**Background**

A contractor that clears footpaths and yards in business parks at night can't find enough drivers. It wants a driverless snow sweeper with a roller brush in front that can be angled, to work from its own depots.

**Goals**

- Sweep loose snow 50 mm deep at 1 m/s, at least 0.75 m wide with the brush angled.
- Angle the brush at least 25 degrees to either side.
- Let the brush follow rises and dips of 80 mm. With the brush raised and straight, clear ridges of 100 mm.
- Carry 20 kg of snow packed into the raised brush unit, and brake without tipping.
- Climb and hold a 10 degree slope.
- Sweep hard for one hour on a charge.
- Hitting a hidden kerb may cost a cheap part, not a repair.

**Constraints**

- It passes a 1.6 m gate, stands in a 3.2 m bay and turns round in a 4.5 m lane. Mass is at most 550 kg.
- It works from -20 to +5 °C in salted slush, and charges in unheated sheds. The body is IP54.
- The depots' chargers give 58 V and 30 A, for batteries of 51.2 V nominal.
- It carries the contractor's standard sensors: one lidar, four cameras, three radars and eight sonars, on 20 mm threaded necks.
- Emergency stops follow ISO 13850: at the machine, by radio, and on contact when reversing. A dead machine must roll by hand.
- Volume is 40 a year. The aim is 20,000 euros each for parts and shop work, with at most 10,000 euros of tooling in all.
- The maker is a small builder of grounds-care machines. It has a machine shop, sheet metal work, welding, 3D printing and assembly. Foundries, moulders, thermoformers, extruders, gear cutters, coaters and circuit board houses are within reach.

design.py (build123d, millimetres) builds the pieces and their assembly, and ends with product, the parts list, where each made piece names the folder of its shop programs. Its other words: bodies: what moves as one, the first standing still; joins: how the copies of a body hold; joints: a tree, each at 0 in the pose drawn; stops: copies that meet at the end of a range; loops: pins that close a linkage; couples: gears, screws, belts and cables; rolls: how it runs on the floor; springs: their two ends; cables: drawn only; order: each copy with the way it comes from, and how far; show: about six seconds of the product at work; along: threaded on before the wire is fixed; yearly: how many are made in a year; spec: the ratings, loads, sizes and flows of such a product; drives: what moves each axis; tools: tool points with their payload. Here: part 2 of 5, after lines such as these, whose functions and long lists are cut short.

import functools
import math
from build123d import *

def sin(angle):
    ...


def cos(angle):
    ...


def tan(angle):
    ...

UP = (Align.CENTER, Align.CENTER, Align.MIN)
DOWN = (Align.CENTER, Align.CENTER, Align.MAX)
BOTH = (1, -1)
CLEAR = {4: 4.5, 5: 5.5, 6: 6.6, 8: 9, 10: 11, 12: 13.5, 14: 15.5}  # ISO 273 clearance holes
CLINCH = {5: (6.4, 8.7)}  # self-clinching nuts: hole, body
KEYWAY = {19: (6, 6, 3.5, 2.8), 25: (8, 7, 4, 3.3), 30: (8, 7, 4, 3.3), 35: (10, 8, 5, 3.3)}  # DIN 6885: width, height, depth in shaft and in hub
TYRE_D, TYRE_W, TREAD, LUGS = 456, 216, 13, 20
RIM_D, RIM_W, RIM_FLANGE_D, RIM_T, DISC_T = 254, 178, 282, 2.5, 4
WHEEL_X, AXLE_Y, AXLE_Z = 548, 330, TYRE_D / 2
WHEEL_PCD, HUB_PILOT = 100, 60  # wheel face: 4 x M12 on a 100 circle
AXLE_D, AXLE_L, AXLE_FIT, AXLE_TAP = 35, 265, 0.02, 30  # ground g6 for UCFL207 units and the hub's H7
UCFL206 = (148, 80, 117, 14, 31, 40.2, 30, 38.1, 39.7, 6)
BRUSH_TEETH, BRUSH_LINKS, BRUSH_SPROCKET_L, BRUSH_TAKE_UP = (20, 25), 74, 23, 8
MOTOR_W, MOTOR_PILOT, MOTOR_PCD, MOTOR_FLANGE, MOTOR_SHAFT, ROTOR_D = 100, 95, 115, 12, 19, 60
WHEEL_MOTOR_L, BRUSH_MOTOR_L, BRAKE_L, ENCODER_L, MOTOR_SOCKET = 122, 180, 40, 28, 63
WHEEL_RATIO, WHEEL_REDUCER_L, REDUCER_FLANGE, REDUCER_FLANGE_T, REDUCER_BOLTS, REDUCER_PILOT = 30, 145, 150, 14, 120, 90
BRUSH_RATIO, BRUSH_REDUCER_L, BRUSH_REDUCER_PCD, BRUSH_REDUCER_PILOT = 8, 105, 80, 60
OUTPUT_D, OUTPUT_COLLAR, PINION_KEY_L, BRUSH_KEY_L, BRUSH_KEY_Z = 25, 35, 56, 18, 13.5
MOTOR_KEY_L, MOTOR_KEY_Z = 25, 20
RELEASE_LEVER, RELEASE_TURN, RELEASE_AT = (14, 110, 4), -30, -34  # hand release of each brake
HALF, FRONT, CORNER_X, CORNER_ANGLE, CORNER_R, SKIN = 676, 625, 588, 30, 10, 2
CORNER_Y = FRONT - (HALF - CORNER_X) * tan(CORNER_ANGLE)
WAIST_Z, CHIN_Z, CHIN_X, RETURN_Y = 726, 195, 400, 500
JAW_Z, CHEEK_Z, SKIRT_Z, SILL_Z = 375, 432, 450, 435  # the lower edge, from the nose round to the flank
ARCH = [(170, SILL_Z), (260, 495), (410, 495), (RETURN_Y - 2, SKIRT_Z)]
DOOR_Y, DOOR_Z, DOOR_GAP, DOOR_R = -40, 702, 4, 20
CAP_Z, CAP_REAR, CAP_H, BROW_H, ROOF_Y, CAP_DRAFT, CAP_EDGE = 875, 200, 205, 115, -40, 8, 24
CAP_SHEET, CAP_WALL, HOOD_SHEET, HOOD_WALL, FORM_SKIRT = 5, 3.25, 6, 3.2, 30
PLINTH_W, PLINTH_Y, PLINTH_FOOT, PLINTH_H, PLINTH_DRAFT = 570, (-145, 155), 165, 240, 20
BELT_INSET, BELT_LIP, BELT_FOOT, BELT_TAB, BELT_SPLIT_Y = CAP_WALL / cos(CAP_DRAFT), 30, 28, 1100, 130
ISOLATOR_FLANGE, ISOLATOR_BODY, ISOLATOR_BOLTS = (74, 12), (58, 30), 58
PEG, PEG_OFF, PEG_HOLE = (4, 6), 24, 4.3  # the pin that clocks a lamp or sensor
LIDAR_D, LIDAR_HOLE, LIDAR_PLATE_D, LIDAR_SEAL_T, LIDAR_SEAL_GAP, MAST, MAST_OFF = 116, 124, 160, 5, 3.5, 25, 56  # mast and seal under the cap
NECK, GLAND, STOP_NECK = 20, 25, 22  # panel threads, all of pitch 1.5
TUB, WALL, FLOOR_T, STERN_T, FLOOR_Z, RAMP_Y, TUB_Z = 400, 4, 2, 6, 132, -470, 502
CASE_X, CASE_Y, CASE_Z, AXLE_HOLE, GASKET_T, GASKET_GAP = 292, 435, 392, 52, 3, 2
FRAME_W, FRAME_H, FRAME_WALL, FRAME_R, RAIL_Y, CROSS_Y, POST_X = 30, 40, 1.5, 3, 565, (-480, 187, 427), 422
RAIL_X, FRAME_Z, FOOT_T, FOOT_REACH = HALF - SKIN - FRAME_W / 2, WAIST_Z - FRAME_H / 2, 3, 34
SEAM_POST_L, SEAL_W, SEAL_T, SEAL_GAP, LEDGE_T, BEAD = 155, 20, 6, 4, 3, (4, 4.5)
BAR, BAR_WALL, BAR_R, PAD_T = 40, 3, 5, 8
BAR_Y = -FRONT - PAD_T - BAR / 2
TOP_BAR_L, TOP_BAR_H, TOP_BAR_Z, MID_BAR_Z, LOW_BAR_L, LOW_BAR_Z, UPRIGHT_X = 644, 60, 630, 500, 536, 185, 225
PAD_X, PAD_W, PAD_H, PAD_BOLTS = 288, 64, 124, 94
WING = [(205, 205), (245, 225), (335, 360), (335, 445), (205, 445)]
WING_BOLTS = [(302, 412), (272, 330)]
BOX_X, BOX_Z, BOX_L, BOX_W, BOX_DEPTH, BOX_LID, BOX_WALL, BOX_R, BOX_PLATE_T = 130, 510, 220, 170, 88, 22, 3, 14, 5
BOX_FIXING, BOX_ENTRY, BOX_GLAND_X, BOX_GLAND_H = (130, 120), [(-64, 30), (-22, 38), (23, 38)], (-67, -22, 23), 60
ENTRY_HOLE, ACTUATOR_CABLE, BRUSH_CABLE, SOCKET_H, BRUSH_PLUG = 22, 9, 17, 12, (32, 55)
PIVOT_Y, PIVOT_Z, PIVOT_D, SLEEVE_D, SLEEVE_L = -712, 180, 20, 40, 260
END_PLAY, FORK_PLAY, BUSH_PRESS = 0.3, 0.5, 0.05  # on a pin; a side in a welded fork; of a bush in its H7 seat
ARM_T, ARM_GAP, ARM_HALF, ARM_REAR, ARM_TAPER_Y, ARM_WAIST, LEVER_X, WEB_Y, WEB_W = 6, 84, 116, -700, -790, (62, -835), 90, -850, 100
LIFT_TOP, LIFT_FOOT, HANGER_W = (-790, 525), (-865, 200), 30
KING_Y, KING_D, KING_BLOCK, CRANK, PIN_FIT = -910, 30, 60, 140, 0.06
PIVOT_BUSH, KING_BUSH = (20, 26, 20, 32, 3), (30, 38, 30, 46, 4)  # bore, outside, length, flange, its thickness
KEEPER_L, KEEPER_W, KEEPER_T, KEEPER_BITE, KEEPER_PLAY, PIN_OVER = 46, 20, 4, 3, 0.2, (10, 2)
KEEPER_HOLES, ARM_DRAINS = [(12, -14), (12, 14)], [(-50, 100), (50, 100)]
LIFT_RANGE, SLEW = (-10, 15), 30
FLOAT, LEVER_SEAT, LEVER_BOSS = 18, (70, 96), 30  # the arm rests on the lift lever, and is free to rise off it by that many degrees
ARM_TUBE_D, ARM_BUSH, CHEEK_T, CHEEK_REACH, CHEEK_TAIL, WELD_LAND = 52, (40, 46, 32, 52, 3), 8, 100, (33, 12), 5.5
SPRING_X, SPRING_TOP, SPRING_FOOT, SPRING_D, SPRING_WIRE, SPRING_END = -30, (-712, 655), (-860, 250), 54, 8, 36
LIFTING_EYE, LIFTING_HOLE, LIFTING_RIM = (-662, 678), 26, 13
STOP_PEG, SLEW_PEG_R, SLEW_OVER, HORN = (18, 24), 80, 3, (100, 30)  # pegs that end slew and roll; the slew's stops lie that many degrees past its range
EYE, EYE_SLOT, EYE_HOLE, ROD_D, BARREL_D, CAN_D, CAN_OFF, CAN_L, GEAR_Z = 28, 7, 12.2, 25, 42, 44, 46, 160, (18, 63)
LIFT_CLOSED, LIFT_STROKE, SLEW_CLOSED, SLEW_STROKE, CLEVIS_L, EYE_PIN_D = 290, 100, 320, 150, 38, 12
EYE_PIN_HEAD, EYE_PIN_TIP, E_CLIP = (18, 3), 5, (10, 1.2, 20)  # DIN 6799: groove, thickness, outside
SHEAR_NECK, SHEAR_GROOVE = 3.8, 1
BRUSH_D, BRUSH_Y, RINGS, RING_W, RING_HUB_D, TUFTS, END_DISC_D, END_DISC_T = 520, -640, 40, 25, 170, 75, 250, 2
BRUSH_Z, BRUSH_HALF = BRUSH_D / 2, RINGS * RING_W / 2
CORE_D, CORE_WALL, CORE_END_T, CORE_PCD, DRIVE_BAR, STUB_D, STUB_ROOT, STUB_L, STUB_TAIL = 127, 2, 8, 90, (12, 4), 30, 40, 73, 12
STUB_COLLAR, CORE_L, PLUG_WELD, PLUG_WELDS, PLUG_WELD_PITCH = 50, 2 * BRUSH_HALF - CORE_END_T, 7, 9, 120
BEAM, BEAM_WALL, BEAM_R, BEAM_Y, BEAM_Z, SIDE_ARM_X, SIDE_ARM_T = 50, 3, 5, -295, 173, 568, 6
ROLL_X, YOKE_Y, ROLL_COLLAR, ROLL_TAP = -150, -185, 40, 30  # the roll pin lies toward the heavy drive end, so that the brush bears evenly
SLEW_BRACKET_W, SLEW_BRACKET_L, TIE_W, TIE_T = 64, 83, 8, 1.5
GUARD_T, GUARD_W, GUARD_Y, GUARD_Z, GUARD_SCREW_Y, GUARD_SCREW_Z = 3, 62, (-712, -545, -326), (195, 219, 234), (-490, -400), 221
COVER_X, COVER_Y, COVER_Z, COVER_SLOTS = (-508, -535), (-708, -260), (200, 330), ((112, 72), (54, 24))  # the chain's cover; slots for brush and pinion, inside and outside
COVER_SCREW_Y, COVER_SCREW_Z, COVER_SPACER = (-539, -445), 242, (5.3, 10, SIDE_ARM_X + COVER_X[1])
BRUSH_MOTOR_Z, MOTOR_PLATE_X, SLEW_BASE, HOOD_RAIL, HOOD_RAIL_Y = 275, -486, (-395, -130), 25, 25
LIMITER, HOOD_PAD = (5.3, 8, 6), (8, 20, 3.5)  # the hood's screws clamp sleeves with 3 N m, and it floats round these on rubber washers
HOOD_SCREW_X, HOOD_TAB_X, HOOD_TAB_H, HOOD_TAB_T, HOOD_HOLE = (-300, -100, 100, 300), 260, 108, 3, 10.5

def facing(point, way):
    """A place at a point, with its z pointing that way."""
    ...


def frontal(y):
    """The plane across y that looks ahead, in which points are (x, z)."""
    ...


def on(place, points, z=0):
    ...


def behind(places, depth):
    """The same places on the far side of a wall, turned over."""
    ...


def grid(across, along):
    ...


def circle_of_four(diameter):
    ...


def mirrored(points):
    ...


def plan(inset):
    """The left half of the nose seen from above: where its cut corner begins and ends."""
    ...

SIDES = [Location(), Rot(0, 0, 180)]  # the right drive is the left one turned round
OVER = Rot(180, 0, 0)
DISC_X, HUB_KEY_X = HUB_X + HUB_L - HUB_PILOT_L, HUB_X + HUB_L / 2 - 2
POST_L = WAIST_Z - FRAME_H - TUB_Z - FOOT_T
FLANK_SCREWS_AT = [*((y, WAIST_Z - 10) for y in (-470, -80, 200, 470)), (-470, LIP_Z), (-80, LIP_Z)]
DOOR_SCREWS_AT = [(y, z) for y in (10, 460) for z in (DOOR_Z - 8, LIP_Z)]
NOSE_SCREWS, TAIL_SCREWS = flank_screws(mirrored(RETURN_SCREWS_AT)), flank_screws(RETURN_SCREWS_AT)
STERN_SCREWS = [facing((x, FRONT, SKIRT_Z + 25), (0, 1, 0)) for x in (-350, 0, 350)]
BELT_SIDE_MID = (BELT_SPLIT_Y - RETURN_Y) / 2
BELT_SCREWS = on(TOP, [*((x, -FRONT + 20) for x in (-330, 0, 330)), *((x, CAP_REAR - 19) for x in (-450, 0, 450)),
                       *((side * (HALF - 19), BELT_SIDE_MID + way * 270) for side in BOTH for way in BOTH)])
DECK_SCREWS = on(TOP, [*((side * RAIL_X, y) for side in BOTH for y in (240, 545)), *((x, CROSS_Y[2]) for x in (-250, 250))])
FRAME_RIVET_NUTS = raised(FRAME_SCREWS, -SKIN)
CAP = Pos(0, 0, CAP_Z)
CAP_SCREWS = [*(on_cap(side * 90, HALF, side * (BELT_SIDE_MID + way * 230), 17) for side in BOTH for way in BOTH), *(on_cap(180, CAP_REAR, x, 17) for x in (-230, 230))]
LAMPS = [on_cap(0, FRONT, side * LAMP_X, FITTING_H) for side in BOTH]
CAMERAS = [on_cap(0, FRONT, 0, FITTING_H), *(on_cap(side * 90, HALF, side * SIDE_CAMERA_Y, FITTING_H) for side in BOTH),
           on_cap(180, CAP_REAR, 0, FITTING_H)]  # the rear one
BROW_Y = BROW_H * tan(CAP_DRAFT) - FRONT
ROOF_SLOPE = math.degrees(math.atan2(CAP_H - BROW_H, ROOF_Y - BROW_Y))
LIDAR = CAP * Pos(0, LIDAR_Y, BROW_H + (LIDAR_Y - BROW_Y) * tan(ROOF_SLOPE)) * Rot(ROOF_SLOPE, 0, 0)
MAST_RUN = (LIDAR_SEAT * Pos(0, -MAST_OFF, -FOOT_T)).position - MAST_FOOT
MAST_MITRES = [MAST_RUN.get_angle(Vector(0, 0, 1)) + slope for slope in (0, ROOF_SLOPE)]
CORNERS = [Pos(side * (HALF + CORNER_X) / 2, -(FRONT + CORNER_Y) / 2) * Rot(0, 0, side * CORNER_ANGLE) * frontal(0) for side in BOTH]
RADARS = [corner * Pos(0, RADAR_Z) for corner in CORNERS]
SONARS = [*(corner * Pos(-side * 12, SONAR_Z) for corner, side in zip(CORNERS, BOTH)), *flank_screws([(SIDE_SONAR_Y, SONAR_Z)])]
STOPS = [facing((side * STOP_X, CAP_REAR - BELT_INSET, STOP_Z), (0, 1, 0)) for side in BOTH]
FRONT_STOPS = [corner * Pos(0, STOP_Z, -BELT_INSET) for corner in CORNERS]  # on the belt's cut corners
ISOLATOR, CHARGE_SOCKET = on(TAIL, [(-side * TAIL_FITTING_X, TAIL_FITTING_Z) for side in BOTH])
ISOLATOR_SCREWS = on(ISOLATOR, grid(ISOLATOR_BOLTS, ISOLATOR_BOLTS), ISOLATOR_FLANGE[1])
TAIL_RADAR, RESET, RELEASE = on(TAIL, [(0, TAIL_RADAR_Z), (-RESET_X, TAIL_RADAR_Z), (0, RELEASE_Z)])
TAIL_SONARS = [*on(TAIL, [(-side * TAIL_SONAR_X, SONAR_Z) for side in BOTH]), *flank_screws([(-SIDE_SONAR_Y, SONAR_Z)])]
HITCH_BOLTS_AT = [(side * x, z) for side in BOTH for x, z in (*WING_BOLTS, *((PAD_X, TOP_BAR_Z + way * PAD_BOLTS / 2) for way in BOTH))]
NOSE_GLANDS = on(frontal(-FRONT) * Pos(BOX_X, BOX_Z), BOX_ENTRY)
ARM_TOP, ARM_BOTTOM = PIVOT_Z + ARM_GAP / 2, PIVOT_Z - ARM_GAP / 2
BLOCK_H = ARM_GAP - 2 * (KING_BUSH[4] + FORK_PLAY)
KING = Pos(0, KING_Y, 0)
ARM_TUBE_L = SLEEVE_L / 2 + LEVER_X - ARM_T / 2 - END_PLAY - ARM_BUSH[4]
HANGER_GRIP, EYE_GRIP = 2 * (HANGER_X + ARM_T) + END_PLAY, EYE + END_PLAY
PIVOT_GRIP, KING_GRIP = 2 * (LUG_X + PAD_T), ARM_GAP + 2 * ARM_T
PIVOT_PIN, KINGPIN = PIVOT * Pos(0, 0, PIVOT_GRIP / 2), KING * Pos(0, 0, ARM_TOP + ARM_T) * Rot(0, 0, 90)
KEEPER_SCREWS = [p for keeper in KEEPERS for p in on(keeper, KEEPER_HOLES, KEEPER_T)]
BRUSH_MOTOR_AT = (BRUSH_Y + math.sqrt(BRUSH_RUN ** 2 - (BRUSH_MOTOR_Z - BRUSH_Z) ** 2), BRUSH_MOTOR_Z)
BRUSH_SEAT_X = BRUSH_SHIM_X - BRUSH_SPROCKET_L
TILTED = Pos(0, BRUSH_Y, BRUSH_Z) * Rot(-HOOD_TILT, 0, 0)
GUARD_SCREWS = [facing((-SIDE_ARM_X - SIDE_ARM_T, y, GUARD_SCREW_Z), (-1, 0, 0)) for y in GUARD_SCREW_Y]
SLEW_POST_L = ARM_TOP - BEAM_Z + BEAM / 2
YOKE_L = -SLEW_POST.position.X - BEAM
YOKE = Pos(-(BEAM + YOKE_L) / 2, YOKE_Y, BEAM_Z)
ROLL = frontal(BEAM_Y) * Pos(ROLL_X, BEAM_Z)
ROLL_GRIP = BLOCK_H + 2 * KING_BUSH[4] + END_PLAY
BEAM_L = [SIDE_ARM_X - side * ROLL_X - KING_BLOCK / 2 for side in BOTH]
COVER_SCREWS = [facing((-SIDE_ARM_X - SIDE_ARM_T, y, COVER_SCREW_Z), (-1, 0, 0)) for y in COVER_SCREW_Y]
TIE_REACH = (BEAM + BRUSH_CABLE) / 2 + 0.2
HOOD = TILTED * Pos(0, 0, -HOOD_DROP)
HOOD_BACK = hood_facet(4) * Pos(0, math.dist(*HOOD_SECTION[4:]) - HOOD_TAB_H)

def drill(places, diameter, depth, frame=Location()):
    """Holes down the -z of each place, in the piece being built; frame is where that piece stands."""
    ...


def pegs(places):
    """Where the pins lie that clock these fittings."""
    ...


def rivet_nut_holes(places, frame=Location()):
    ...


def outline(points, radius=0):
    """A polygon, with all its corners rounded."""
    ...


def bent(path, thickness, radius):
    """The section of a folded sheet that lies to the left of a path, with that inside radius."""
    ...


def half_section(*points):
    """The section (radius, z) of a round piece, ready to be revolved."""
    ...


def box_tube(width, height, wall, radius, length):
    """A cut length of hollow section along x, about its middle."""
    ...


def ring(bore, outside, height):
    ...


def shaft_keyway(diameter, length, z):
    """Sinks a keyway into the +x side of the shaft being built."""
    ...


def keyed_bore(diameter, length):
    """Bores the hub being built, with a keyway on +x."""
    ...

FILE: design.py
def make_tyre():
    bead, top, seat, half = RIM_D / 2, TYRE_D / 2, RIM_W / 2, TYRE_W / 2
    base = top - TREAD
    outside = [(bead, seat), (RIM_FLANGE_D / 2, seat), (150, half - 8), (168, half), (188, half - 2), (203, half - 12), (base - 3, half - 28), (base, 55)]
    inside = [(base - 7, 55), (base - 11, half - 31), (188, half - 9), (168, half - 6), (150, half - 15), (bead, seat - 12)]
    wall = outside + [(r, -z) for r, z in reversed(outside)] + [(r, -z) for r, z in reversed(inside)] + inside
    shoulder = [(base - 3, 66), (top - 1, 66), (top - 5, half - 16), (base - 6, half - 2), (190, half), (190, half - 6), (base - 7, half - 26)]
    rows = [(0, [(base - 3, -15), (top, -15), (top, 15), (base - 3, 15)]),
            *((0.5, [(base - 3, way * 24), (top, way * 24), (top, way * 57), (base - 3, way * 57)]) for way in BOTH),
            *((0, [(r, way * z) for r, z in shoulder]) for way in BOTH)]
    with BuildPart() as tyre:
        revolve(half_section(*wall), Axis.Z)
        for stagger, section in rows:  # five staggered rows of knobs
            lug = revolve(half_section(*section), Axis.Z, 0.6 * 360 / LUGS, mode=Mode.PRIVATE)
            with PolarLocations(0, LUGS, stagger * 360 / LUGS):
                add(lug)
    return tyre.part


def make_rim():
    bead, flange, seat, disc, t = RIM_D / 2, RIM_FLANGE_D / 2, RIM_W / 2, DISC_X - WHEEL_X, RIM_T
    well = bead - 15
    with BuildPart() as rim:
        revolve(half_section((flange, -seat - t), (flange, -seat), (bead, -seat), (bead, -62), (well, -50), (well, 20), (bead, 40), (bead, seat), (flange, seat),
                             (flange, seat + t), (bead - t, seat + t), (bead - t, 41), (well - t, 21), (well - t, -10), (75, disc + DISC_T), (HUB_PILOT / 2 + 0.1, disc + DISC_T),
                             (HUB_PILOT / 2 + 0.1, disc), (77, disc), (well - t, -15.5), (well - t, -51), (bead - t, -63), (bead - t, -seat - t)), Axis.Z)
        drill(on(Pos(0, 0, disc + DISC_T), circle_of_four(WHEEL_PCD)), CLEAR[12], DISC_T)
        with Locations(facing((bead - 9, 0, 30), (-1, 0, 0.8))):
            Cylinder(4, 30, align=UP)  # valve
    return rim.part


def make_bearing_housing(size):
    length, width, spacing, flange, height, *_, rim, _ = size
    ear, reach = (length - spacing) / 2, spacing / 2
    slant = math.degrees(math.acos((width / 2 - ear) / reach))
    side = [(reach + ear * cos(slant), ear * sin(slant)), (width / 2 * cos(slant), width / 2 * sin(slant))]
    with BuildPart() as housing:
        with BuildSketch():
            add(outline([*side, *mirrored(side), *((-x, -y) for x, y in side), *((x, -y) for x, y in reversed(side))]))
            Circle(width / 2)
            with GridLocations(spacing, 0, 2, 1):
                Circle(ear)
                Circle(8, mode=Mode.SUBTRACT)
        extrude(amount=flange)
        with Locations((0, 0, flange)):
            Cone(width / 2 - 2, 0.46 * width, height - flange, align=UP)
        with Locations(facing((0, 0, height - 9), (0.6, 0.8, 0))):
            Cylinder(3.5, width / 2 + 6, align=UP)  # grease nipple
        drill([OVER, Pos(0, 0, height)], 0.75 * width, 6)  # the seals of the insert lie this deep
        Hole(rim / 2 + 0.05)
    return housing.part


def grubs(size):
    """Where the tops of a bearing's two grub screws lie."""
    *_, height, bore, _, _, grub = size
    return [Rot(0, 0, turn) * facing(((bore - AXLE_FIT) / 2 + grub, 0, height - grub / 2 - 2), (1, 0, 0)) for turn in (30, 150)]


def make_bearing_ring(size):
    """The inner ring, which two grub screws lock to the shaft."""
    *_, height, bore, length, rim, grub = size
    with BuildPart() as inner:
        with Locations((0, 0, height)):
            Cylinder(rim / 2, length, align=DOWN)
        chamfer(inner.edges().filter_by(GeomType.CIRCLE), 0.6)
        Hole(bore / 2)
        drill(grubs(size), grub, grub + 3)
    return inner.part


def make_sprocket(chain, teeth, bore, hub, length):
    pitch, roller, *_, width = chain
    pitch_r, seat, flank_r = pitch / 2 / sin(180 / teeth), 0.505 * roller + 0.05, 0.12 * roller * (teeth + 2)
    tip_r, spread = pitch_r + 0.33 * roller, 70 - 45 / teeth
    end = Vector(pitch_r - seat * cos(spread), seat * sin(spread))
    centre = Vector(pitch_r - (seat + flank_r) * cos(spread), (seat + flank_r) * sin(spread))
    mid, tip = [centre + (end - centre).rotate(Axis.Z, math.degrees(k * roller / flank_r)) for k in (0.35, 0.7)]
    root = tip_r - pitch / 2
    with BuildSketch() as gap:
        with BuildLine():
            ThreePointArc(end, (pitch_r - seat, 0), (end.X, -end.Y))
            ThreePointArc((end.X, -end.Y), (mid.X, -mid.Y), (tip.X, -tip.Y))
            Polyline((tip.X, -tip.Y), (tip_r + 3, -tip.Y), (tip_r + 3, tip.Y), tip)
            ThreePointArc(tip, mid, end)
        make_face()
    with BuildPart() as sprocket:
        revolve(half_section((0, -width / 2), (root, -width / 2), (tip_r, -width / 4), (tip_r, width / 4), (root, width / 2), (hub / 2, width / 2),
                             (hub / 2, length - width / 2), (0, length - width / 2)), Axis.Z)
        with BuildSketch():
            with PolarLocations(0, teeth):
                add(gap.sketch)
        extrude(amount=width / 2, both=True, mode=Mode.SUBTRACT)
        with Locations(Pos(0, 0, length - width / 2), Pos(0, 0, -width / 2) * OVER):
            Cone(bore / 2, bore / 2 + 0.8, 0.8, align=DOWN, mode=Mode.SUBTRACT)  # lead-ins
        keyed_bore(bore, length)
    return sprocket.part


def make_chain(chain, pins):
    """Plates and rollers of a closed chain as one solid"""
    _, roller, inner, outer, pin, pin_length, height, _ = chain
    with BuildSketch() as plates:
        with Locations(*pins):
            Circle(height / 2)
        with Locations(*[Location((p + q) / 2, (0, 0, math.degrees(math.atan2(q.Y - p.Y, q.X - p.X)))) for p, q in zip(pins, pins[1:] + pins[:1])]):
            Rectangle(chain[0] / 2, 0.8 * height)
    with BuildPart() as loop:
        for z in (-outer / 2, inner / 2):
            extrude(Plane.XY.offset(z) * plates.sketch, (outer - inner) / 2, dir=(0, 0, 1))
        with Locations(*pins):
            Cylinder(roller / 2, inner + 1)
    return loop.part


def motor_flange():
    with BuildSketch() as flange:
        Rectangle(MOTOR_W, MOTOR_W)
        Circle(MOTOR_PCD / 2 + 9, mode=Mode.INTERSECT)
    return flange.sketch


def make_reducer_case(length, pilot, flanged):
    """Ring gear housing; the output leaves along +z, the motor bolts to its back."""
    with BuildPart() as case:
        Cylinder((115 if flanged else MOTOR_W) / 2, length - 22, align=DOWN)
        Cylinder(pilot / 2, WALL, align=UP)
        extrude(Plane.XY.offset(-length) * motor_flange(), 22)
        if flanged:
            with BuildSketch():
                RectangleRounded(REDUCER_FLANGE, REDUCER_FLANGE, 15)
                with Locations(*grid(REDUCER_BOLTS, REDUCER_BOLTS)):
                    Circle(CLEAR[10] / 2, mode=Mode.SUBTRACT)
            extrude(amount=-REDUCER_FLANGE_T)
        else:
            drill(on(Location(), circle_of_four(BRUSH_REDUCER_PCD)), 8, 16)
        drill(behind(on(Location(), circle_of_four(MOTOR_PCD)), length), 8, 18)
        revolve(half_section((0, 5), (OUTPUT_COLLAR / 2 + 0.05, 5), (OUTPUT_COLLAR / 2 + 0.05, -30), (42, -30), (42, 30 - length), (20, 30 - length), (20, 4 - length),
                             (MOTOR_PILOT / 2 + 0.05, 4 - length), (MOTOR_PILOT / 2 + 0.05, -length), (0, -length)), Axis.Z, mode=Mode.SUBTRACT)
    return case.part


def make_reducer_output(length, collar, seat, keyway, keyway_z):
    """Planet carrier and keyed shaft."""
    with BuildPart() as shaft:
        revolve(half_section((0, 60.2 - length), (9.1, 60.2 - length), (9.1, 42.2 - length), (41.5, 42.2 - length), (41.5, -30.1), (OUTPUT_COLLAR / 2, -30.1), (OUTPUT_COLLAR / 2, collar), (OUTPUT_D / 2, collar),
                             (OUTPUT_D / 2, collar + seat - 1), (OUTPUT_D / 2 - 0.5, collar + seat - 0.5), (0, collar + seat - 0.5)), Axis.Z)
        shaft_keyway(OUTPUT_D, keyway, collar + keyway_z)
        drill([Pos(0, 0, collar + seat - 0.5)], 10, 22)
    return shaft.part


def make_reducer_input():
    """Sun pinion with the keyed bore for the motor's shaft; it stands on the motor's face."""
    with BuildPart() as sun:
        revolve(half_section((MOTOR_SHAFT / 2, 5), (19.95, 5), (19.95, 30.1), (24, 30.1), (24, 42), (9, 42), (9, 60), (0, 60), (0, 36), (MOTOR_SHAFT / 2, 36)), Axis.Z)
        width, _, _, depth = KEYWAY[MOTOR_SHAFT]
        Box(MOTOR_SHAFT / 2 + depth, width, 36, align=(Align.MIN, Align.CENTER, Align.MIN), mode=Mode.SUBTRACT)
    return sun.part


def make_motor_stator(length):
    with BuildPart() as stator:
        with BuildSketch():
            add(motor_flange())
            with Locations(*circle_of_four(MOTOR_PCD)):
                Circle(CLEAR[8] / 2, mode=Mode.SUBTRACT)
        extrude(amount=-MOTOR_FLANGE)
        with BuildSketch():
            Rectangle(MOTOR_W, MOTOR_W)
            with Locations(*grid(MOTOR_W, MOTOR_W)):
                RectangleRounded(38, 38, 9, mode=Mode.SUBTRACT)  # room for the flange screws
        extrude(amount=-length)
        Cylinder(MOTOR_PILOT / 2, 3, align=UP)
        with Locations((0, MOTOR_SOCKET - 1, -length)):
            Box(56, 26, 36, align=UP)  # sockets for phases and feedback
        with Locations((0, 0, -length / 2)):
            Cylinder(ROTOR_D / 2 + 0.5, length - 30, mode=Mode.SUBTRACT)
        Hole(MOTOR_SHAFT / 2 + 0.05)
    return stator.part


def make_motor_rotor(length, tail):
    with BuildPart() as rotor:
        with Locations((0, 0, 35)):
            Cylinder(MOTOR_SHAFT / 2, 35 + length + tail, align=DOWN)
        shaft_keyway(MOTOR_SHAFT, MOTOR_KEY_L, MOTOR_KEY_Z)
        with Locations((0, 0, -length / 2)):
            Cylinder(ROTOR_D / 2, length - 30.2)
        if tail:
            with Locations((0, 0, -length - 6)):
                Cylinder(34, 6)  # brake disc
            with Locations((0, 0, -length - tail + 1)):
                Cylinder(24, 2)  # code disc
    return rotor.part


def make_motor_brake():
    with BuildPart() as brake:
        revolve(half_section((35, 0), (46, 0), (46, -BRAKE_L), (10, -BRAKE_L), (10, -9.2), (35, -9.2)), Axis.Z)
        width, reach, thickness = RELEASE_LEVER
        with Locations(Rot(0, 0, RELEASE_TURN) * Pos(0, reach, RELEASE_AT)):
            Box(width, reach - 40, thickness, align=(Align.CENTER, Align.MAX, Align.MAX))  # release lever, drawn fast to the brake
    return brake.part


def make_motor_encoder():
    with BuildPart() as encoder:
        revolve(half_section((30, 0), (38, 0), (38, 3 - ENCODER_L), (35, -ENCODER_L), (0, -ENCODER_L), (0, -14), (30, -14)), Axis.Z)
    return encoder.part


# ---------------------------------------------------------------- body

def frame_rail(side):
    with BuildPart() as rail:
        add(box_tube(FRAME_W, FRAME_H, FRAME_WALL, FRAME_R, 2 * RAIL_Y), rotation=(0, 0, 90))
        rivet_nut_holes(FRAME_RIVET_NUTS, Pos(side * RAIL_X, 0, FRAME_Z))
    return rail.part


def make_left_rail():
    return frame_rail(1)


def make_right_rail():
    return frame_rail(-1)


def cross_tube(y):
    with BuildPart() as tube:
        add(box_tube(FRAME_W, FRAME_H, FRAME_WALL, FRAME_R, 2 * RAIL_X - FRAME_W))
        rivet_nut_holes(FRAME_RIVET_NUTS, Pos(0, y, FRAME_Z))
    return tube.part


def make_front_cross_tube():
    return cross_tube(CROSS_Y[0])


def make_middle_cross_tube():
    return cross_tube(CROSS_Y[1])


def make_rear_cross_tube():
    return cross_tube(CROSS_Y[2])


def make_frame_post():
    return box_tube(FRAME_W, FRAME_H, FRAME_WALL, FRAME_R, POST_L)


def make_seam_post():
    """Hangs from a rail behind an upright seam of the side panels, and carries its seal."""
    return box_tube(FRAME_H, FRAME_W, FRAME_WALL, FRAME_R, SEAM_POST_L)


def make_lidar_mast():
    """Leans back from the front cross tube; the lidar stands on it, free of the cap."""
    (foot, top), length = [MAST * tan(mitre) for mitre in MAST_MITRES], MAST_RUN.length
    with BuildPart() as mast:
        add(box_tube(MAST, MAST, FRAME_WALL, FRAME_R, 3 * length))
        extrude(outline([(-foot, -MAST), (length - top, -MAST), (length + top, MAST), (foot, MAST)]), MAST, both=True, mode=Mode.INTERSECT)
    return mast.part


def make_lidar_plate():
    with BuildPart() as plate:
        Cylinder(LIDAR_PLATE_D / 2, FOOT_T, align=DOWN)
        Hole((NECK + 0.5) / 2)
        drill(pegs([Location()]), PEG_HOLE, FOOT_T)
        drill([Pos(0, 6 - MAST_OFF)], 5, FOOT_T)  # vent of the mast
    return plate.part


def make_lidar_seal():
    """Drawn as cut; it is stretched round the lidar, and the cap squeezes it by a third."""
    return ring(LIDAR_D - 4, LIDAR_PLATE_D - 2, LIDAR_SEAL_T)


def make_seam_seal():
    return pad(SEAM_POST_L, SEAL_W, GASKET_T)


def make_deck_ledge():
    """The deck's seal presses on it, and turns melt water away from the electrics below."""
    with BuildPart() as ledge:
        Box(2 * RAIL_X - FRAME_W, SEAL_W, LEDGE_T)
    return ledge.part


def make_deck_seal():
    return pad(2 * RAIL_X - FRAME_W - 2, SEAL_W, SEAL_T)


def make_post_foot():
    with BuildPart() as foot:
        with BuildSketch():
            add(outline([(-21, -20), (21, -20), (21, FOOT_REACH + 12), (-21, FOOT_REACH + 12)], 4))
            with Locations((0, FOOT_REACH)):
                Circle(CLEAR[6] / 2, mode=Mode.SUBTRACT)
            Circle(4, mode=Mode.SUBTRACT)  # vent of the post
        extrude(amount=FOOT_T)
    return foot.part


def end_band(inset):
    """The fold of nose, tail and belt, seen from above."""
    half = [*plan(inset), (HALF - inset, -RETURN_Y)]
    return bent([*mirrored(half), *half], SKIN, CORNER_R)


def make_nose_panel():
    first, second = [(CORNER_R + SKIN) * tan(angle / 2) for angle in (CORNER_ANGLE, 90 - CORNER_ANGLE)]
    reach = (HALF - CORNER_X) / cos(CORNER_ANGLE) / 2
    with BuildPart() as nose:
        extrude(Plane.XY.offset(CHIN_Z) * end_band(0), WAIST_Z - CHIN_Z)
        for side, corner in zip(BOTH, CORNERS):  # the lower edge climbs over front, corner and return to the wheel arch
            jaw = [(CHIN_X, CHIN_Z), (CORNER_X - first, JAW_Z), (HALF + 9, JAW_Z), (HALF + 9, CHIN_Z)]
            extrude(Plane.XZ * outline([(side * x, z) for x, z in jaw]), FRONT + 1, mode=Mode.SUBTRACT)
            cheek = [(first - reach, JAW_Z), (reach - second, CHEEK_Z), (3 * reach, CHEEK_Z), (3 * reach, JAW_Z)]
            extrude(corner * outline([(side * x, z) for x, z in cheek]), 100, both=True, mode=Mode.SUBTRACT)
        extrude(Plane.YZ * outline([(second - CORNER_Y, CHEEK_Z), (-RETURN_Y, SKIRT_Z), (-RETURN_Y, CHEEK_Z)]), HALF + 1, both=True, mode=Mode.SUBTRACT)
        drill(on(frontal(-FRONT), HITCH_BOLTS_AT), CLEAR[12], SKIN)
        drill(NOSE_SCREWS, CLEAR[5], SKIN)
        drill(RADARS + SONARS, NECK + 0.5, SKIN)
        drill(pegs(RADARS), PEG_HOLE, SKIN)
        drill(NOSE_GLANDS, GLAND + 0.5, SKIN)
    return nose.part


def make_tail_panel():
    """Cut corners as on the nose"""
    with BuildPart() as tail:
        extrude(Pos(0, 0, SKIRT_Z) * SIDES[1] * end_band(0), WAIST_Z - SKIRT_Z)
        drill(TAIL_SCREWS + STERN_SCREWS, CLEAR[5], SKIN)
        drill([CHARGE_SOCKET, RELEASE], GLAND + 0.5, SKIN)
        drill([ISOLATOR], ISOLATOR_BODY[0] + 1, SKIN)
        drill(ISOLATOR_SCREWS, CLEAR[4], ISOLATOR_FLANGE[1] + SKIN)
        drill([TAIL_RADAR, *TAIL_SONARS], NECK + 0.5, SKIN)
        drill(pegs([TAIL_RADAR]), PEG_HOLE, SKIN)
        drill([RESET], STOP_NECK + 0.3, SKIN)
    return tail.part


def make_flank_panel():
    end, seam, lintel = RETURN_Y - 2, DOOR_Y - DOOR_GAP, DOOR_Z + DOOR_GAP
    with BuildPart() as panel:
        with BuildSketch() as shape:
            add(outline([*mirrored(ARCH), (seam, SILL_Z), (seam, lintel), (end, lintel), (end, WAIST_Z), (-end, WAIST_Z)]))
            fillet(shape.vertices().sort_by_distance((seam, lintel))[0], DOOR_R + DOOR_GAP)
            fillet([shape.vertices().sort_by_distance(corner)[0] for corner in mirrored(ARCH[:3])], 60)
            with Locations(*FLANK_SCREWS_AT):
                Circle(CLEAR[5] / 2, mode=Mode.SUBTRACT)
        extrude(amount=SKIN)
    return panel.part


def make_side_door():
    with BuildPart() as door:
        with BuildSketch() as shape:
            add(outline([(DOOR_Y, SILL_Z), *ARCH, (ARCH[-1][0], DOOR_Z), (DOOR_Y, DOOR_Z)]))
            fillet(shape.vertices().sort_by_distance((DOOR_Y, DOOR_Z))[0], DOOR_R)
            fillet([shape.vertices().sort_by_distance(corner)[0] for corner in ARCH[:3]], 60)
            with Locations(*DOOR_SCREWS_AT):
                Circle(CLEAR[5] / 2, mode=Mode.SUBTRACT)
        extrude(amount=SKIN)
    return door.part


def make_deck():
    half = [*((x, -y) for x, y in plan(0)), (HALF, CAP_REAR - 3)]
    with BuildPart() as deck:
        extrude(Plane.XY.offset(WAIST_Z) * outline([*mirrored(half), *half]), SKIN)
        drip_edge = bent([(FRONT + 2 * SKIN, WAIST_Z - 18), (FRONT + 2 * SKIN, WAIST_Z + SKIN), (FRONT - 10, WAIST_Z + SKIN)], SKIN, SKIN)
        extrude(Plane.YZ * drip_edge, CORNER_X - 8, both=True)
        drill(DECK_SCREWS, CLEAR[5], SKIN)
    return deck.part


def belt_section(reach):
    """Foot, web and the leaning lip that the cap sits on, for a wall that far ahead of the origin."""
    y = BELT_INSET - reach
    path = [(y + BELT_LIP * sin(CAP_DRAFT), CAP_Z + BELT_LIP * cos(CAP_DRAFT)), (y, CAP_Z), (y, WAIST_Z), (y + BELT_FOOT, WAIST_Z)]
    return Plane.YZ * bent(path, SKIN, SKIN)


def belt_holes(frame=Location()):
    drill(BELT_SCREWS, CLEAR[5], SKIN, frame)
    drill(CAP_SCREWS, CLINCH[5][0], CAP_WALL + SKIN + 1, frame)


def make_belt_front():
    with BuildPart() as belt:
        extrude(Plane.XY.offset(WAIST_Z + 2 * SKIN) * end_band(BELT_INSET), CAP_Z - WAIST_Z - 2 * SKIN - 1)
        extrude(belt_section(FRONT), BELT_TAB / 2, both=True)
        drill(FRONT_STOPS, STOP_NECK + 0.3, SKIN)
        belt_holes()
    return belt.part


BELT_SIDES = [Pos(0, BELT_SIDE_MID, 0) * Rot(0, 0, side * 90) for side in BOTH]


def make_belt_side():
    with BuildPart() as belt:
        extrude(belt_section(HALF), (BELT_SPLIT_Y + RETURN_Y) / 2, both=True)
        belt_holes(BELT_SIDES[0])
    return belt.part


def make_belt_rear():
    half = [(HALF - BELT_INSET, BELT_SPLIT_Y), (HALF - BELT_INSET, CAP_REAR - BELT_INSET)]
    with BuildPart() as belt:
        extrude(Plane.XY.offset(WAIST_Z + 2 * SKIN) * bent([*half, *mirrored(half)], SKIN, CORNER_R), CAP_Z - WAIST_Z - 2 * SKIN - 1)
        extrude(SIDES[1] * belt_section(CAP_REAR), BELT_TAB / 2, both=True)
        belt_holes()
        drill(STOPS, STOP_NECK + 0.3, SKIN)
    return belt.part


def make_waist_bead():
    """Sealant between the belt and the panels under it; drawn square"""
    (width, height), rear = BEAD, CAP_REAR - BELT_INSET
    half = [*plan(0), (HALF, rear), (BELT_TAB / 2, rear)]
    with BuildPart() as bead:
        extrude(Plane.XY.offset(WAIST_Z) * bent([*mirrored(half), *half], width, CORNER_R + SKIN - width), height)
    return bead.part


@functools.cache
def cap_form(inset):
    """The roof cap as a solid, that far under its skin and with a skirt to trim off."""
    with BuildPart() as cap:
        for z in (-FORM_SKIRT, CAP_H - inset):
            lean = z * tan(CAP_DRAFT) + inset / cos(CAP_DRAFT)
            half = [*plan(lean), (HALF - lean, CAP_REAR - lean)]
            with BuildSketch(Plane.XY.offset(z)):
                Polygon(*mirrored(half), *half, align=None)
        loft(ruled=True)
        split(bisect_by=Plane(Pos(0, BROW_Y, BROW_H) * Rot(ROOF_SLOPE, 0, 0)).offset(-inset), keep=Keep.BOTTOM)
        fillet([edge for edge in cap.edges() if edge.center().Z > 0], CAP_EDGE - inset)
        with BuildSketch(Plane.XY.offset(PLINTH_FOOT)):  # raised cover of the antenna
            lean = inset / cos(PLINTH_DRAFT)
            with Locations((0, sum(PLINTH_Y) / 2)):
                RectangleRounded(PLINTH_W - 2 * lean, PLINTH_Y[1] - PLINTH_Y[0] - 2 * lean, 60 - lean)
        extrude(amount=PLINTH_H - PLINTH_FOOT - inset, taper=PLINTH_DRAFT)
        fillet(cap.edges(Select.NEW), 6 + inset)
        fillet(cap.edges().group_by(Axis.Z)[-1], 12 - inset)
    return cap.part


CAP_FITTINGS = [*LAMPS, *CAMERAS]


def make_roof_cap():
    with BuildPart() as cap:
        add(cap_form(0))
        drill(pegs(CAP_FITTINGS), PEG_HOLE, CAP_WALL + 2, CAP)
        add(cap_form(CAP_WALL), mode=Mode.SUBTRACT)
        split(bisect_by=Plane.XY)
        drill(CAP_FITTINGS, NECK + 0.5, CAP_WALL + 1, CAP)
        with Locations(LIDAR.position - CAP.position):
            Hole(LIDAR_HOLE / 2)
        drill(CAP_SCREWS, CLEAR[6], CAP_WALL + 1, CAP)  # wide, as the plastic grows in the sun
    return cap.part


# ---------------------------------------------------------------- hitch and lift arm

def make_top_bar():
    return box_tube(BAR, TOP_BAR_H, BAR_WALL, BAR_R, TOP_BAR_L)


def make_middle_bar():
    return box_tube(BAR, BAR, BAR_WALL, BAR_R, 2 * UPRIGHT_X + BAR)


def make_bottom_bar():
    return box_tube(BAR, BAR, BAR_WALL, BAR_R, LOW_BAR_L)


def vented_post(length):
    with BuildPart() as post:
        add(box_tube(BAR, BAR, BAR_WALL, BAR_R, length))
        drill([facing((0, BAR / 2, 0), (0, 1, 0))], 5, BAR_WALL)  # vent
    return post.part


def make_upright():
    return vented_post(MID_BAR_Z - LOW_BAR_Z - BAR)


def make_upper_post():
    return vented_post(TOP_BAR_Z - TOP_BAR_H / 2 - MID_BAR_Z - BAR / 2)


def make_top_pad():
    with BuildPart() as pad:
        with BuildSketch():
            RectangleRounded(PAD_W, PAD_H, 14)
            with GridLocations(0, PAD_BOLTS, 1, 2):
                Circle(CLEAR[12] / 2, mode=Mode.SUBTRACT)
        extrude(amount=PAD_T / 2, both=True)
    return pad.part


def make_wing_plate():
    with BuildPart() as wing:
        with BuildSketch():
            add(outline(WING, 10))
            with Locations(*WING_BOLTS):
                Circle(CLEAR[12] / 2, mode=Mode.SUBTRACT)
        extrude(amount=PAD_T / 2, both=True)
    return wing.part


def make_pivot_lug():
    face, high = BAR_Y - BAR / 2 - PIVOT_Y, LOW_BAR_Z - PIVOT_Z
    with BuildPart() as lug:
        with BuildSketch():
            add(outline([(-26, -26), (face, high - 34), (face + 30, high - 34), (face + 30, high + 34), (face, high + 34), (-26, 26)], 12))
            with Locations((face, high)):
                Rectangle(BAR, BAR + FORK_PLAY, align=(Align.MIN, Align.CENTER), mode=Mode.SUBTRACT)  # straddles the bottom bar
            Circle(PIVOT_D / 2, mode=Mode.SUBTRACT)
        extrude(amount=PAD_T / 2, both=True)
        drill(KEEPER_SCREWS[:2], 6, KEEPER_T + PAD_T, PIVOT_PIN * Pos(0, 0, -PAD_T / 2))
    return lug.part


def make_hanger():
    face, leg = BAR_Y - BAR / 2 - LIFT_TOP[0], HANGER_W / 2
    low, high = [TOP_BAR_Z + way * (TOP_BAR_H / 2 - 3) - LIFT_TOP[1] for way in (-1, 1)]
    with BuildPart() as hanger:
        with BuildSketch() as shape:
            add(outline([(leg, 0), (leg, low), (face, low), (face, high), (-leg, high), (-leg, 0)]))
            fillet(shape.vertices().sort_by_distance((leg, low))[0], 15)
            fillet(shape.vertices().sort_by_distance((-leg, high))[0], 45)
            Circle(leg)
            Circle(EYE_HOLE / 2, mode=Mode.SUBTRACT)
        extrude(amount=ARM_T / 2, both=True)
    return hanger.part


def make_lifting_lug():
    """Sits on the top bar: the robot's front lifting eye, and the upper anchor of the head's spring."""
    face, top, rear = BAR_Y - BAR / 2, TOP_BAR_Z + TOP_BAR_H / 2, BAR_Y + BAR / 2 - BAR_R
    (y, z), rim = SPRING_TOP, LIFTING_HOLE / 2 + LIFTING_RIM
    nose = [(y - EYE / 2, z - EYE / 2), (y - EYE / 2, z + EYE / 2)]
    with BuildPart() as lug:
        with BuildSketch() as shape:
            add(outline([(rear, top), (face, top), (face, top - TOP_BAR_H + 8), (y + 8, z - EYE / 2), *nose,
                         *(crown := [(LIFTING_EYE[0] - 12, LIFTING_EYE[1] + rim), (rear, LIFTING_EYE[1] + rim)])]))
            fillet([shape.vertices().sort_by_distance(corner)[0] for corner in nose], 12)
            fillet([shape.vertices().sort_by_distance(corner)[0] for corner in crown], 22)
            with Locations(SPRING_TOP):
                Circle(EYE_HOLE / 2, mode=Mode.SUBTRACT)
            with Locations(LIFTING_EYE):
                Circle(LIFTING_HOLE / 2, mode=Mode.SUBTRACT)
        extrude(amount=ARM_T / 2, both=True)
    return lug.part


def make_spring_lug():
    foot = ARM_TOP + ARM_T - SPRING_FOOT[1]
    with BuildPart() as lug:
        with BuildSketch() as shape:
            add(outline([(-22, foot), (28, foot), (EYE / 2 - 2, EYE / 2), (2 - EYE / 2, EYE / 2)]))
            fillet(shape.vertices().group_by(Axis.Y)[-1], 12)
            Circle(EYE_HOLE / 2, mode=Mode.SUBTRACT)
        extrude(amount=ARM_T / 2, both=True)
    return lug.part


def make_balance_spring():
    length = math.dist(SPRING_TOP, SPRING_FOOT)
    with BuildPart() as spring:
        with Locations((0, 0, length / 2)):
            Cylinder(SPRING_D / 2, length - 2 * SPRING_END)
            Cylinder(SPRING_D / 2 - SPRING_WIRE, length - 2 * SPRING_END - 4 * SPRING_WIRE, mode=Mode.SUBTRACT)
        with Locations(Location(), Pos(0, 0, length) * OVER):
            Box(EYE, EYE, SPRING_END, align=UP)
            Cylinder(EYE / 2, EYE, rotation=(0, 90, 0))
            Box(EYE_SLOT, 2 * EYE, 2 * (SPRING_END - 6), mode=Mode.SUBTRACT)
            Cylinder(EYE_HOLE / 2, EYE, rotation=(0, 90, 0), mode=Mode.SUBTRACT)
    return spring.part


def make_box_plate():
    with BuildPart() as plate:
        with BuildSketch():
            RectangleRounded(BOX_L - 20, BOX_W - 20, 10)
            with Locations(*grid(*BOX_FIXING)):
                Circle(5 / 2, mode=Mode.SUBTRACT)
            with Locations(*BOX_ENTRY):
                Circle(ENTRY_HOLE / 2 + 6, mode=Mode.SUBTRACT)  # wide of the grommets
        extrude(amount=-BOX_PLATE_T)
    return plate.part


def make_tube_plug(height):
    with BuildPart() as plug:
        with BuildSketch():
            RectangleRounded(BAR, height, BAR_R)
        extrude(amount=3)
        chamfer(plug.edges().group_by(Axis.Z)[-1], 1)
        with BuildSketch():
            RectangleRounded(BAR - 2 * BAR_WALL, height - 2 * BAR_WALL, BAR_R - BAR_WALL)
            RectangleRounded(BAR - 5 * BAR_WALL, height - 5 * BAR_WALL, 2, mode=Mode.SUBTRACT)
        extrude(amount=-14)
    return plug.part

def bush_tube(outside, seat, length, *step):
    """A tube about its middle, with a lead-in for a bush at each end; step is the section where each seat ends."""
    end = length / 2
    half = [*step, (seat / 2, end - 0.5), (seat / 2 + 0.5, end), (outside / 2 - 1, end), (outside / 2, end - 1)]
    with BuildPart() as tube:
        revolve(half_section(*half, *((r, -z) for r, z in reversed(half))), Axis.Z)
    return tube.part


def make_pivot_sleeve():
    """Turns with the lift lever on the pivot pin; the arm swings on its outside."""
    return bush_tube(SLEEVE_D - PIN_FIT, PIVOT_BUSH[1], SLEEVE_L)


def make_arm_tube():
    seat, floor = ARM_BUSH[1], ARM_TUBE_L / 2 - ARM_BUSH[2]
    return bush_tube(ARM_TUBE_D, seat, ARM_TUBE_L, ((seat - 1) / 2, floor), (seat / 2, floor))


def make_lift_lever():
    """Lifts the arm by its upper plate, and can't press it down until its heel meets the lower one. It is welded on its outer face only."""
    half, (y, z) = ARM_GAP / 2, (LIFT_FOOT[0] - PIVOT_Y, LIFT_FOOT[1] - PIVOT_Z)
    heel = [Vector(-reach, -half).rotate(Axis.Z, -FLOAT) for reach in reversed(LEVER_SEAT)]
    nose, boss = [(y - 16, z + 16), (y - 16, z - 16)], [(LEVER_BOSS, -LEVER_BOSS), (LEVER_BOSS, LEVER_BOSS)]
    with BuildPart() as lever:
        with BuildSketch() as shape:
            add(outline([*((-reach, half) for reach in LEVER_SEAT), *nose, *((point.X, point.Y) for point in heel), *boss]))
            for corners, radius in ((nose, 14), (boss, 24)):
                fillet([shape.vertices().sort_by_distance(corner)[0] for corner in corners], radius)
            Circle(SLEEVE_D / 2 + 0.1, mode=Mode.SUBTRACT)
            with Locations((y, z)):
                Circle(EYE_HOLE / 2, mode=Mode.SUBTRACT)
        extrude(amount=ARM_T / 2, both=True)
    return lever.part


def make_arm_cheek():
    """Welded to both plates with 4 mm fillets on both faces and round its nose, as the lift lever bears outside the right one; to the tube on its inner face only."""
    half = [(-CHEEK_REACH, ARM_GAP / 2), (ARM_REAR - PIVOT_Y, ARM_GAP / 2), CHEEK_TAIL]
    with BuildPart() as cheek:
        with BuildSketch():
            add(outline([*half, *((y, -z) for y, z in reversed(half))]))
            Circle(ARM_TUBE_D / 2 + 0.15, mode=Mode.SUBTRACT)
        extrude(amount=CHEEK_T / 2, both=True)
    return cheek.part


def arm_plate(nose):
    half = [(ARM_HALF, ARM_REAR - KING_Y), (ARM_HALF, ARM_TAPER_Y - KING_Y), (ARM_WAIST[0], ARM_WAIST[1] - KING_Y), *nose]
    with BuildSketch() as shape:
        add(outline([*mirrored(half), *half], 13))
        Circle(KING_D / 2, mode=Mode.SUBTRACT)
        with Locations(*ARM_DRAINS):
            Circle(CLEAR[8] / 2, mode=Mode.SUBTRACT)
    return shape.sketch


def make_lower_arm_plate():
    """Its two horns catch the peg under the tongue, once the shear pin has gone."""
    (reach, width), side = HORN, STOP_PEG[0] / 2
    horn = [Vector(*point).rotate(Axis.Z, SLEW + SLEW_OVER) for point in ((side + width + 10, -30), (side + width, -reach), (side, -reach), (side, -45))]
    with BuildPart() as plate:
        extrude(arm_plate([(point.X, point.Y) for point in horn]), ARM_T)
    return plate.part


def make_upper_arm_plate():
    """Runs on past the kingpin as the crank that the slew actuator pushes against."""
    with BuildPart() as plate:
        extrude(arm_plate([(40, 0), (11.5, -CRANK - 14)]), ARM_T)
        drill([Pos(0, -CRANK, ARM_T)], EYE_HOLE, ARM_T)
        drill(KEEPER_SCREWS[2:], 6, KEEPER_T + ARM_T, KING * Pos(0, 0, ARM_TOP))
    return plate.part


def make_arm_web():
    with BuildPart() as web:
        Box(WEB_W, ARM_GAP, ARM_T)
    return web.part


def kept_pin(diameter, grip):
    """A ground pin with a slot for the plate that keeps it from turning and from working out."""
    with BuildPart() as pin:
        with Locations((0, 0, PIN_OVER[0])):
            Cylinder((diameter - PIN_FIT) / 2, grip + sum(PIN_OVER), align=DOWN)
        chamfer(pin.edges().filter_by(GeomType.CIRCLE), 1)
        with Locations((diameter / 2 - KEEPER_BITE - 0.05, 0, KEEPER_T / 2)):
            Box(diameter, diameter, KEEPER_T + KEEPER_PLAY, align=(Align.MIN, Align.CENTER, Align.CENTER), mode=Mode.SUBTRACT)
    return pin.part


def make_pivot_pin():
    return kept_pin(PIVOT_D, PIVOT_GRIP)


def make_kingpin():
    return kept_pin(KING_D, KING_GRIP)


def make_keeper_plate():
    with BuildPart() as keeper:
        with BuildSketch():
            with Locations((KEEPER_W / 2, 0)):
                RectangleRounded(KEEPER_W, KEEPER_L, 3)
            with Locations(*KEEPER_HOLES):
                Circle(CLEAR[6] / 2, mode=Mode.SUBTRACT)
        extrude(amount=KEEPER_T)
    return keeper.part


def clevis_pin(grip):
    """Hangs from its head at z = 0, with the groove of its E-clip at the end of the grip."""
    r, root, head, top = (EYE_PIN_D - PIN_FIT) / 2, E_CLIP[0] / 2, EYE_PIN_HEAD[0] / 2, EYE_PIN_HEAD[1]
    flank_z = -grip - E_CLIP[1] - 0.05
    tip = -grip - EYE_PIN_TIP
    with BuildPart() as pin:
        revolve(half_section((0, tip), (r - 1, tip), (r, tip + 1), (r, flank_z), (root, flank_z), (root, -grip), (r, -grip), (r, 0),
                             (head, 0), (head, top - 1), (head - 1, top), (0, top)), Axis.Z)
    return pin.part


def make_hanger_pin():
    return clevis_pin(HANGER_GRIP)


def make_eye_pin():
    return clevis_pin(EYE_GRIP)


SHEAR_GROOVES = [way * (ARM_T + EYE_SLOT) / 4 - EYE / 2 for way in BOTH]


def make_shear_pin():
    """Its two necks part at 4.6 kN, before the slew actuator (5 kN at rest) or the yoke is harmed."""
    with BuildPart() as pin:
        add(clevis_pin(EYE_GRIP))
        with Locations(*[(0, 0, z) for z in SHEAR_GROOVES]):
            Cylinder(EYE_PIN_D, SHEAR_GROOVE, mode=Mode.SUBTRACT)
            Cylinder(SHEAR_NECK / 2, SHEAR_GROOVE)
    return pin.part


def make_bush(size):
    bore, outside, length, flange, thickness = size
    with BuildPart() as bush:
        Cylinder((outside + BUSH_PRESS) / 2, length - thickness, align=DOWN)
        Cylinder(flange / 2, thickness, align=UP)
        Hole(bore / 2)
        rims = bush.edges().filter_by(GeomType.CIRCLE).group_by(Axis.Z)
        chamfer(rims[0] + rims[-1], 0.6)
    return bush.part


def make_actuator_body(closed):
    """The rear eye is the origin, its pin lies along x, and the rod leaves along +z."""
    low, high = GEAR_Z
    with BuildPart() as body:
        with BuildSketch(Plane.XY.offset(low)):
            with Locations((CAN_OFF / 2, 0)):
                SlotCenterToCenter(CAN_OFF, CAN_D + 8)
        extrude(amount=high - low)
        fillet(body.edges().group_by(Axis.Z)[0] + body.edges().group_by(Axis.Z)[-1], 3)
        with Locations((CAN_OFF, 0, high)):
            Cylinder(CAN_D / 2, CAN_L, align=UP)  # motor
            Cylinder(6, CAN_L + 10, align=UP)  # cable gland
        with Locations((0, 0, high)):
            Cylinder(BARREL_D / 2, closed - CLEVIS_L - 1 - high, align=UP)
            Cylinder(ROD_D / 2 + 0.1, closed, align=UP, mode=Mode.SUBTRACT)
        Box(EYE, EYE, low, align=UP)
        Cylinder(EYE / 2, EYE, rotation=(0, 90, 0))
        Box(EYE_SLOT, 2 * EYE, 2 * low - 2, mode=Mode.SUBTRACT)
        Cylinder(EYE_HOLE / 2, EYE, rotation=(0, 90, 0), mode=Mode.SUBTRACT)
    return body.part


def make_actuator_rod(closed):
    """The front eye is the origin."""
    with BuildPart() as rod:
        Cylinder(ROD_D / 2, closed - GEAR_Z[1] - 1, align=DOWN)
        Box(EYE, ROD_D, CLEVIS_L, align=DOWN)
        Cylinder(ROD_D / 2, EYE, rotation=(0, 90, 0))
        Box(EYE_SLOT, 2 * EYE, 2 * (CLEVIS_L - 6), mode=Mode.SUBTRACT)
        Cylinder(EYE_HOLE / 2, EYE, rotation=(0, 90, 0), mode=Mode.SUBTRACT)
    return rod.part


# ---------------------------------------------------------------- brush head

def make_king_block():
    with BuildPart() as block:
        Box(KING_BLOCK, KING_BLOCK, BLOCK_H)
        Hole(KING_BUSH[1] / 2)
        chamfer(block.edges().filter_by(GeomType.CIRCLE), 0.5)
    return block.part


TONGUE_L = -BEAM_Y - BEAM / 2 - STOP_PEG[1] / 2 - KING_BLOCK / 2


def drained_tube(length):
    with BuildPart() as tube:
        add(box_tube(BEAM, BEAM, BEAM_WALL, BEAM_R, length))
        drill([facing((0, 0, -BEAM / 2), (0, 0, -1))], 6, BEAM_WALL)  # vent and drain
    return tube.part


def make_tongue():
    return drained_tube(TONGUE_L)


def make_head_beam():
    return drained_tube(BEAM_L[0])


def make_drive_beam():
    return drained_tube(BEAM_L[1])


def make_yoke_tube():
    """Stands out from the tongue, and carries the roll pin and the slew actuator's post."""
    with BuildPart() as tube:
        add(drained_tube(YOKE_L))
        drill([ROLL], KING_D, -BEAM_Y, YOKE)
    return tube.part


ROLL_NECK = YOKE_Y - BEAM / 2 - BEAM_Y - ROLL_GRIP / 2


def make_roll_pin():
    """The journal runs from the collar along +z; the tail is welded into both walls of the yoke tube."""
    journal, collar, tail, back = (KING_D - PIN_FIT) / 2, ROLL_COLLAR / 2, KING_D / 2 - 0.1, -ROLL_NECK - BEAM - 6
    with BuildPart() as pin:
        revolve(half_section((0, back), (tail - 1, back), (tail, back + 1), (tail, -ROLL_NECK), (collar, -ROLL_NECK), (collar, 0), (journal, 0),
                             (journal, ROLL_GRIP - 1), (journal - 1, ROLL_GRIP), (0, ROLL_GRIP)), Axis.Z)
        drill([Pos(0, 0, ROLL_GRIP)], 12, ROLL_TAP)
    return pin.part


def make_stop_peg():
    with BuildPart() as peg:
        Cylinder(STOP_PEG[0] / 2, STOP_PEG[1], align=UP)
    return peg.part


def make_side_arm():
    """Drawn about the brush's axis, along the hood's rim: a bar back to the beam and a mast up to the hood rail."""
    mast = HOOD_RAIL_Y
    shape = [(-85, -22), (-30, -42), (30, -42), (130, -14), (393, -14), (393, 62), (320, 62), (190, 62), (90, 46), (mast + 24, 80),
             (mast + 16, 326), (mast - 16, 326), (mast - 24, 50), (-85, 22)]
    with BuildPart() as arm:
        with BuildSketch():
            add(outline(shape, 6))
            with GridLocations(UCFL206[2], 0, 2, 1):
                SlotCenterToCenter(BRUSH_TAKE_UP, CLEAR[14], mode=Mode.SUBTRACT)  # the bearings slide to tighten the chain
            with Locations(*[((TILTED.inverse() * place).position.Y, (TILTED.inverse() * place).position.Z) for place in GUARD_SCREWS + COVER_SCREWS]):
                Circle(CLEAR[5] / 2, mode=Mode.SUBTRACT)
        extrude(amount=SIDE_ARM_T / 2, both=True)
    return arm.part


def make_chain_guard():
    """The floor of the brush chain's cover; melt water leaves by the gap between them."""
    (front, step, rear), (bottom, low, high) = GUARD_Y, GUARD_Z
    with BuildPart() as guard:
        section = bent([(-SIDE_ARM_X, high), (-SIDE_ARM_X, bottom), (GUARD_W - SIDE_ARM_X, bottom)], GUARD_T, GUARD_T)
        extrude(Plane.XZ.offset(-rear) * section, rear - front, dir=(0, -1, 0))
        extrude(Plane.YZ * outline([(front, low), (step - 16, low), (step, high), (front, high)]), SIDE_ARM_X, both=True, mode=Mode.SUBTRACT)  # clears the bearing
        drill(GUARD_SCREWS, CLINCH[5][0], SIDE_ARM_T + GUARD_T)
    return guard.part


def make_cover_band():
    """Front, top and back of the cover, which is lowered over the brush's chain."""
    (front, rear), (bottom, top) = COVER_Y, COVER_Z
    with BuildPart() as band:
        extrude(Plane.YZ.offset(COVER_X[1] + SKIN) * bent([(rear, bottom), (rear, top), (front, top), (front, bottom)], SKIN, SKIN), COVER_X[0] - COVER_X[1] - 2 * SKIN, dir=(1, 0, 0))
    return band.part


def cover_plate(slots):
    (front, rear), (bottom, top) = COVER_Y, COVER_Z
    with BuildSketch() as shape:
        add(outline([(front, bottom), (rear, bottom), (rear, top), (front, top)], 2 * SKIN))
        for (y, z), width in zip(((BRUSH_Y, BRUSH_Z), BRUSH_MOTOR_AT), slots):
            with Locations((y, z - (top - bottom) / 2)):
                SlotCenterToCenter(top - bottom, width, rotation=90, mode=Mode.SUBTRACT)
    return shape.sketch


def make_inner_cover_plate():
    """Walls the chain off from the bristles; end disc and motor plate stand before its slots."""
    with BuildPart() as plate:
        extrude(cover_plate(COVER_SLOTS[0]), SKIN)
    return plate.part


def make_outer_cover_plate():
    with BuildPart() as plate:
        extrude(cover_plate(COVER_SLOTS[1]), SKIN)
        drill([Pos(y, COVER_SCREW_Z, SKIN) for y in COVER_SCREW_Y], CLINCH[5][0], SKIN)
    return plate.part


def make_cable_tie():
    """Drawn round a tube of the head and the cable on its +x side."""
    def loop(grow):
        half = BEAM / 2 + grow
        return outline([(-half, -half), (half - 0.45 * grow, -half), (TIE_REACH + 0.65 * BRUSH_CABLE + 1.2 * grow, 0), (half - 0.45 * grow, half), (-half, half)], BEAM_R + grow)

    with BuildPart() as tie:
        extrude(loop(TIE_T) - loop(0), TIE_W / 2, both=True)
        with Locations((0, BEAM / 2 + 3.5)):
            Box(10, 7, TIE_W + 3)
    return tie.part


def make_hood_rail():
    with BuildPart() as rail:
        add(box_tube(HOOD_RAIL, HOOD_RAIL, FRAME_WALL, FRAME_R, 2 * SIDE_ARM_X))
        rivet_nut_holes([Pos(x, 0, HOOD_RAIL / 2) for x in HOOD_SCREW_X])
    return rail.part


def make_motor_plate():
    down, back = BEAM_Z + BEAM / 2 - BRUSH_MOTOR_Z, BEAM_Y - BRUSH_MOTOR_AT[0]
    with BuildPart() as plate:
        with BuildSketch():
            add(outline([(-44, -30), (back - BEAM / 2 - 22, down - 40), (back - BEAM / 2, down - 40), (back - BEAM / 2, down), (back + BEAM / 2, down), (48, -22), (0, 0)]))
            Circle(54)
            Circle(BRUSH_REDUCER_PILOT / 2 + 0.15, mode=Mode.SUBTRACT)
            with Locations(*circle_of_four(BRUSH_REDUCER_PCD)):
                Circle(CLEAR[8] / 2, mode=Mode.SUBTRACT)
        extrude(amount=-ARM_T)
    return plate.part


def make_slew_bracket():
    """About the actuator's rear pin; it is welded on top of the slew post."""
    back, eye = -SLEW_BRACKET_L, EYE / 2
    with BuildPart() as bracket:
        with BuildSketch() as shape:
            add(outline([(eye, back), (eye, eye), (-eye + 3, eye), (eye - SLEW_BRACKET_W, back + 45), (eye - SLEW_BRACKET_W, back)]))
            fillet(shape.vertices().group_by(Axis.Y)[-1], 12)
            Circle(EYE_HOLE / 2, mode=Mode.SUBTRACT)
        extrude(amount=ARM_T / 2, both=True)
    return bracket.part


def make_slew_post():
    """Closes the end of the yoke tube, and carries the slew bracket."""
    return box_tube(BEAM, BEAM, BEAM_WALL, BEAM_R, SLEW_POST_L)


def make_hood_tab():
    seat = HOOD * HOOD_BACK * Pos(0, 0, -LIMITER[2])
    screw, along, top = seat.position, -seat.y_axis.direction, BEAM_Z + BEAM / 2
    heel, tip = screw + along * (top - screw.Z) / along.Z, screw + along * 14
    with BuildPart() as tab:
        extrude(Plane.YZ * bent([(BEAM_Y - 10, top), (heel.Y, top), (tip.Y, tip.Z)], HOOD_TAB_T, HOOD_TAB_T), 15, both=True)
        drill([seat], CLINCH[5][0], HOOD_TAB_T)
    return tab.part


def make_core_tube():
    """The end plates stand half out of it, which leaves a corner for their welds under the rings' bore."""
    with BuildPart() as tube:
        Cylinder(CORE_D / 2, CORE_L)
        Hole(CORE_D / 2 - CORE_WALL)
    return tube.part


def make_drive_bar():
    """Plug welded to the tube through its holes, so that the rings slide over it."""
    with BuildPart() as bar:
        Box(DRIVE_BAR[1], DRIVE_BAR[0], CORE_L)
        drill([facing((DRIVE_BAR[1] / 2, 0, (k - (PLUG_WELDS - 1) / 2) * PLUG_WELD_PITCH), (1, 0, 0)) for k in range(PLUG_WELDS)], PLUG_WELD, DRIVE_BAR[1])
    return bar.part


def make_core_end():
    with BuildPart() as end:
        with BuildSketch():
            Circle(CORE_D / 2 - CORE_WALL - 0.15)
            Circle(STUB_ROOT / 2 + 0.1, mode=Mode.SUBTRACT)
            with Locations(*circle_of_four(CORE_PCD)):
                Circle(8 / 2, mode=Mode.SUBTRACT)
        extrude(amount=-CORE_END_T)
    return end.part


STUB_SHOULDER = BRUSH_SEAT_X - BRUSH_HALF + CORE_END_T
STUB_KEYWAY = (BRUSH_KEY_L + KEYWAY[STUB_D][0], STUB_SHOULDER + BRUSH_KEY_Z)
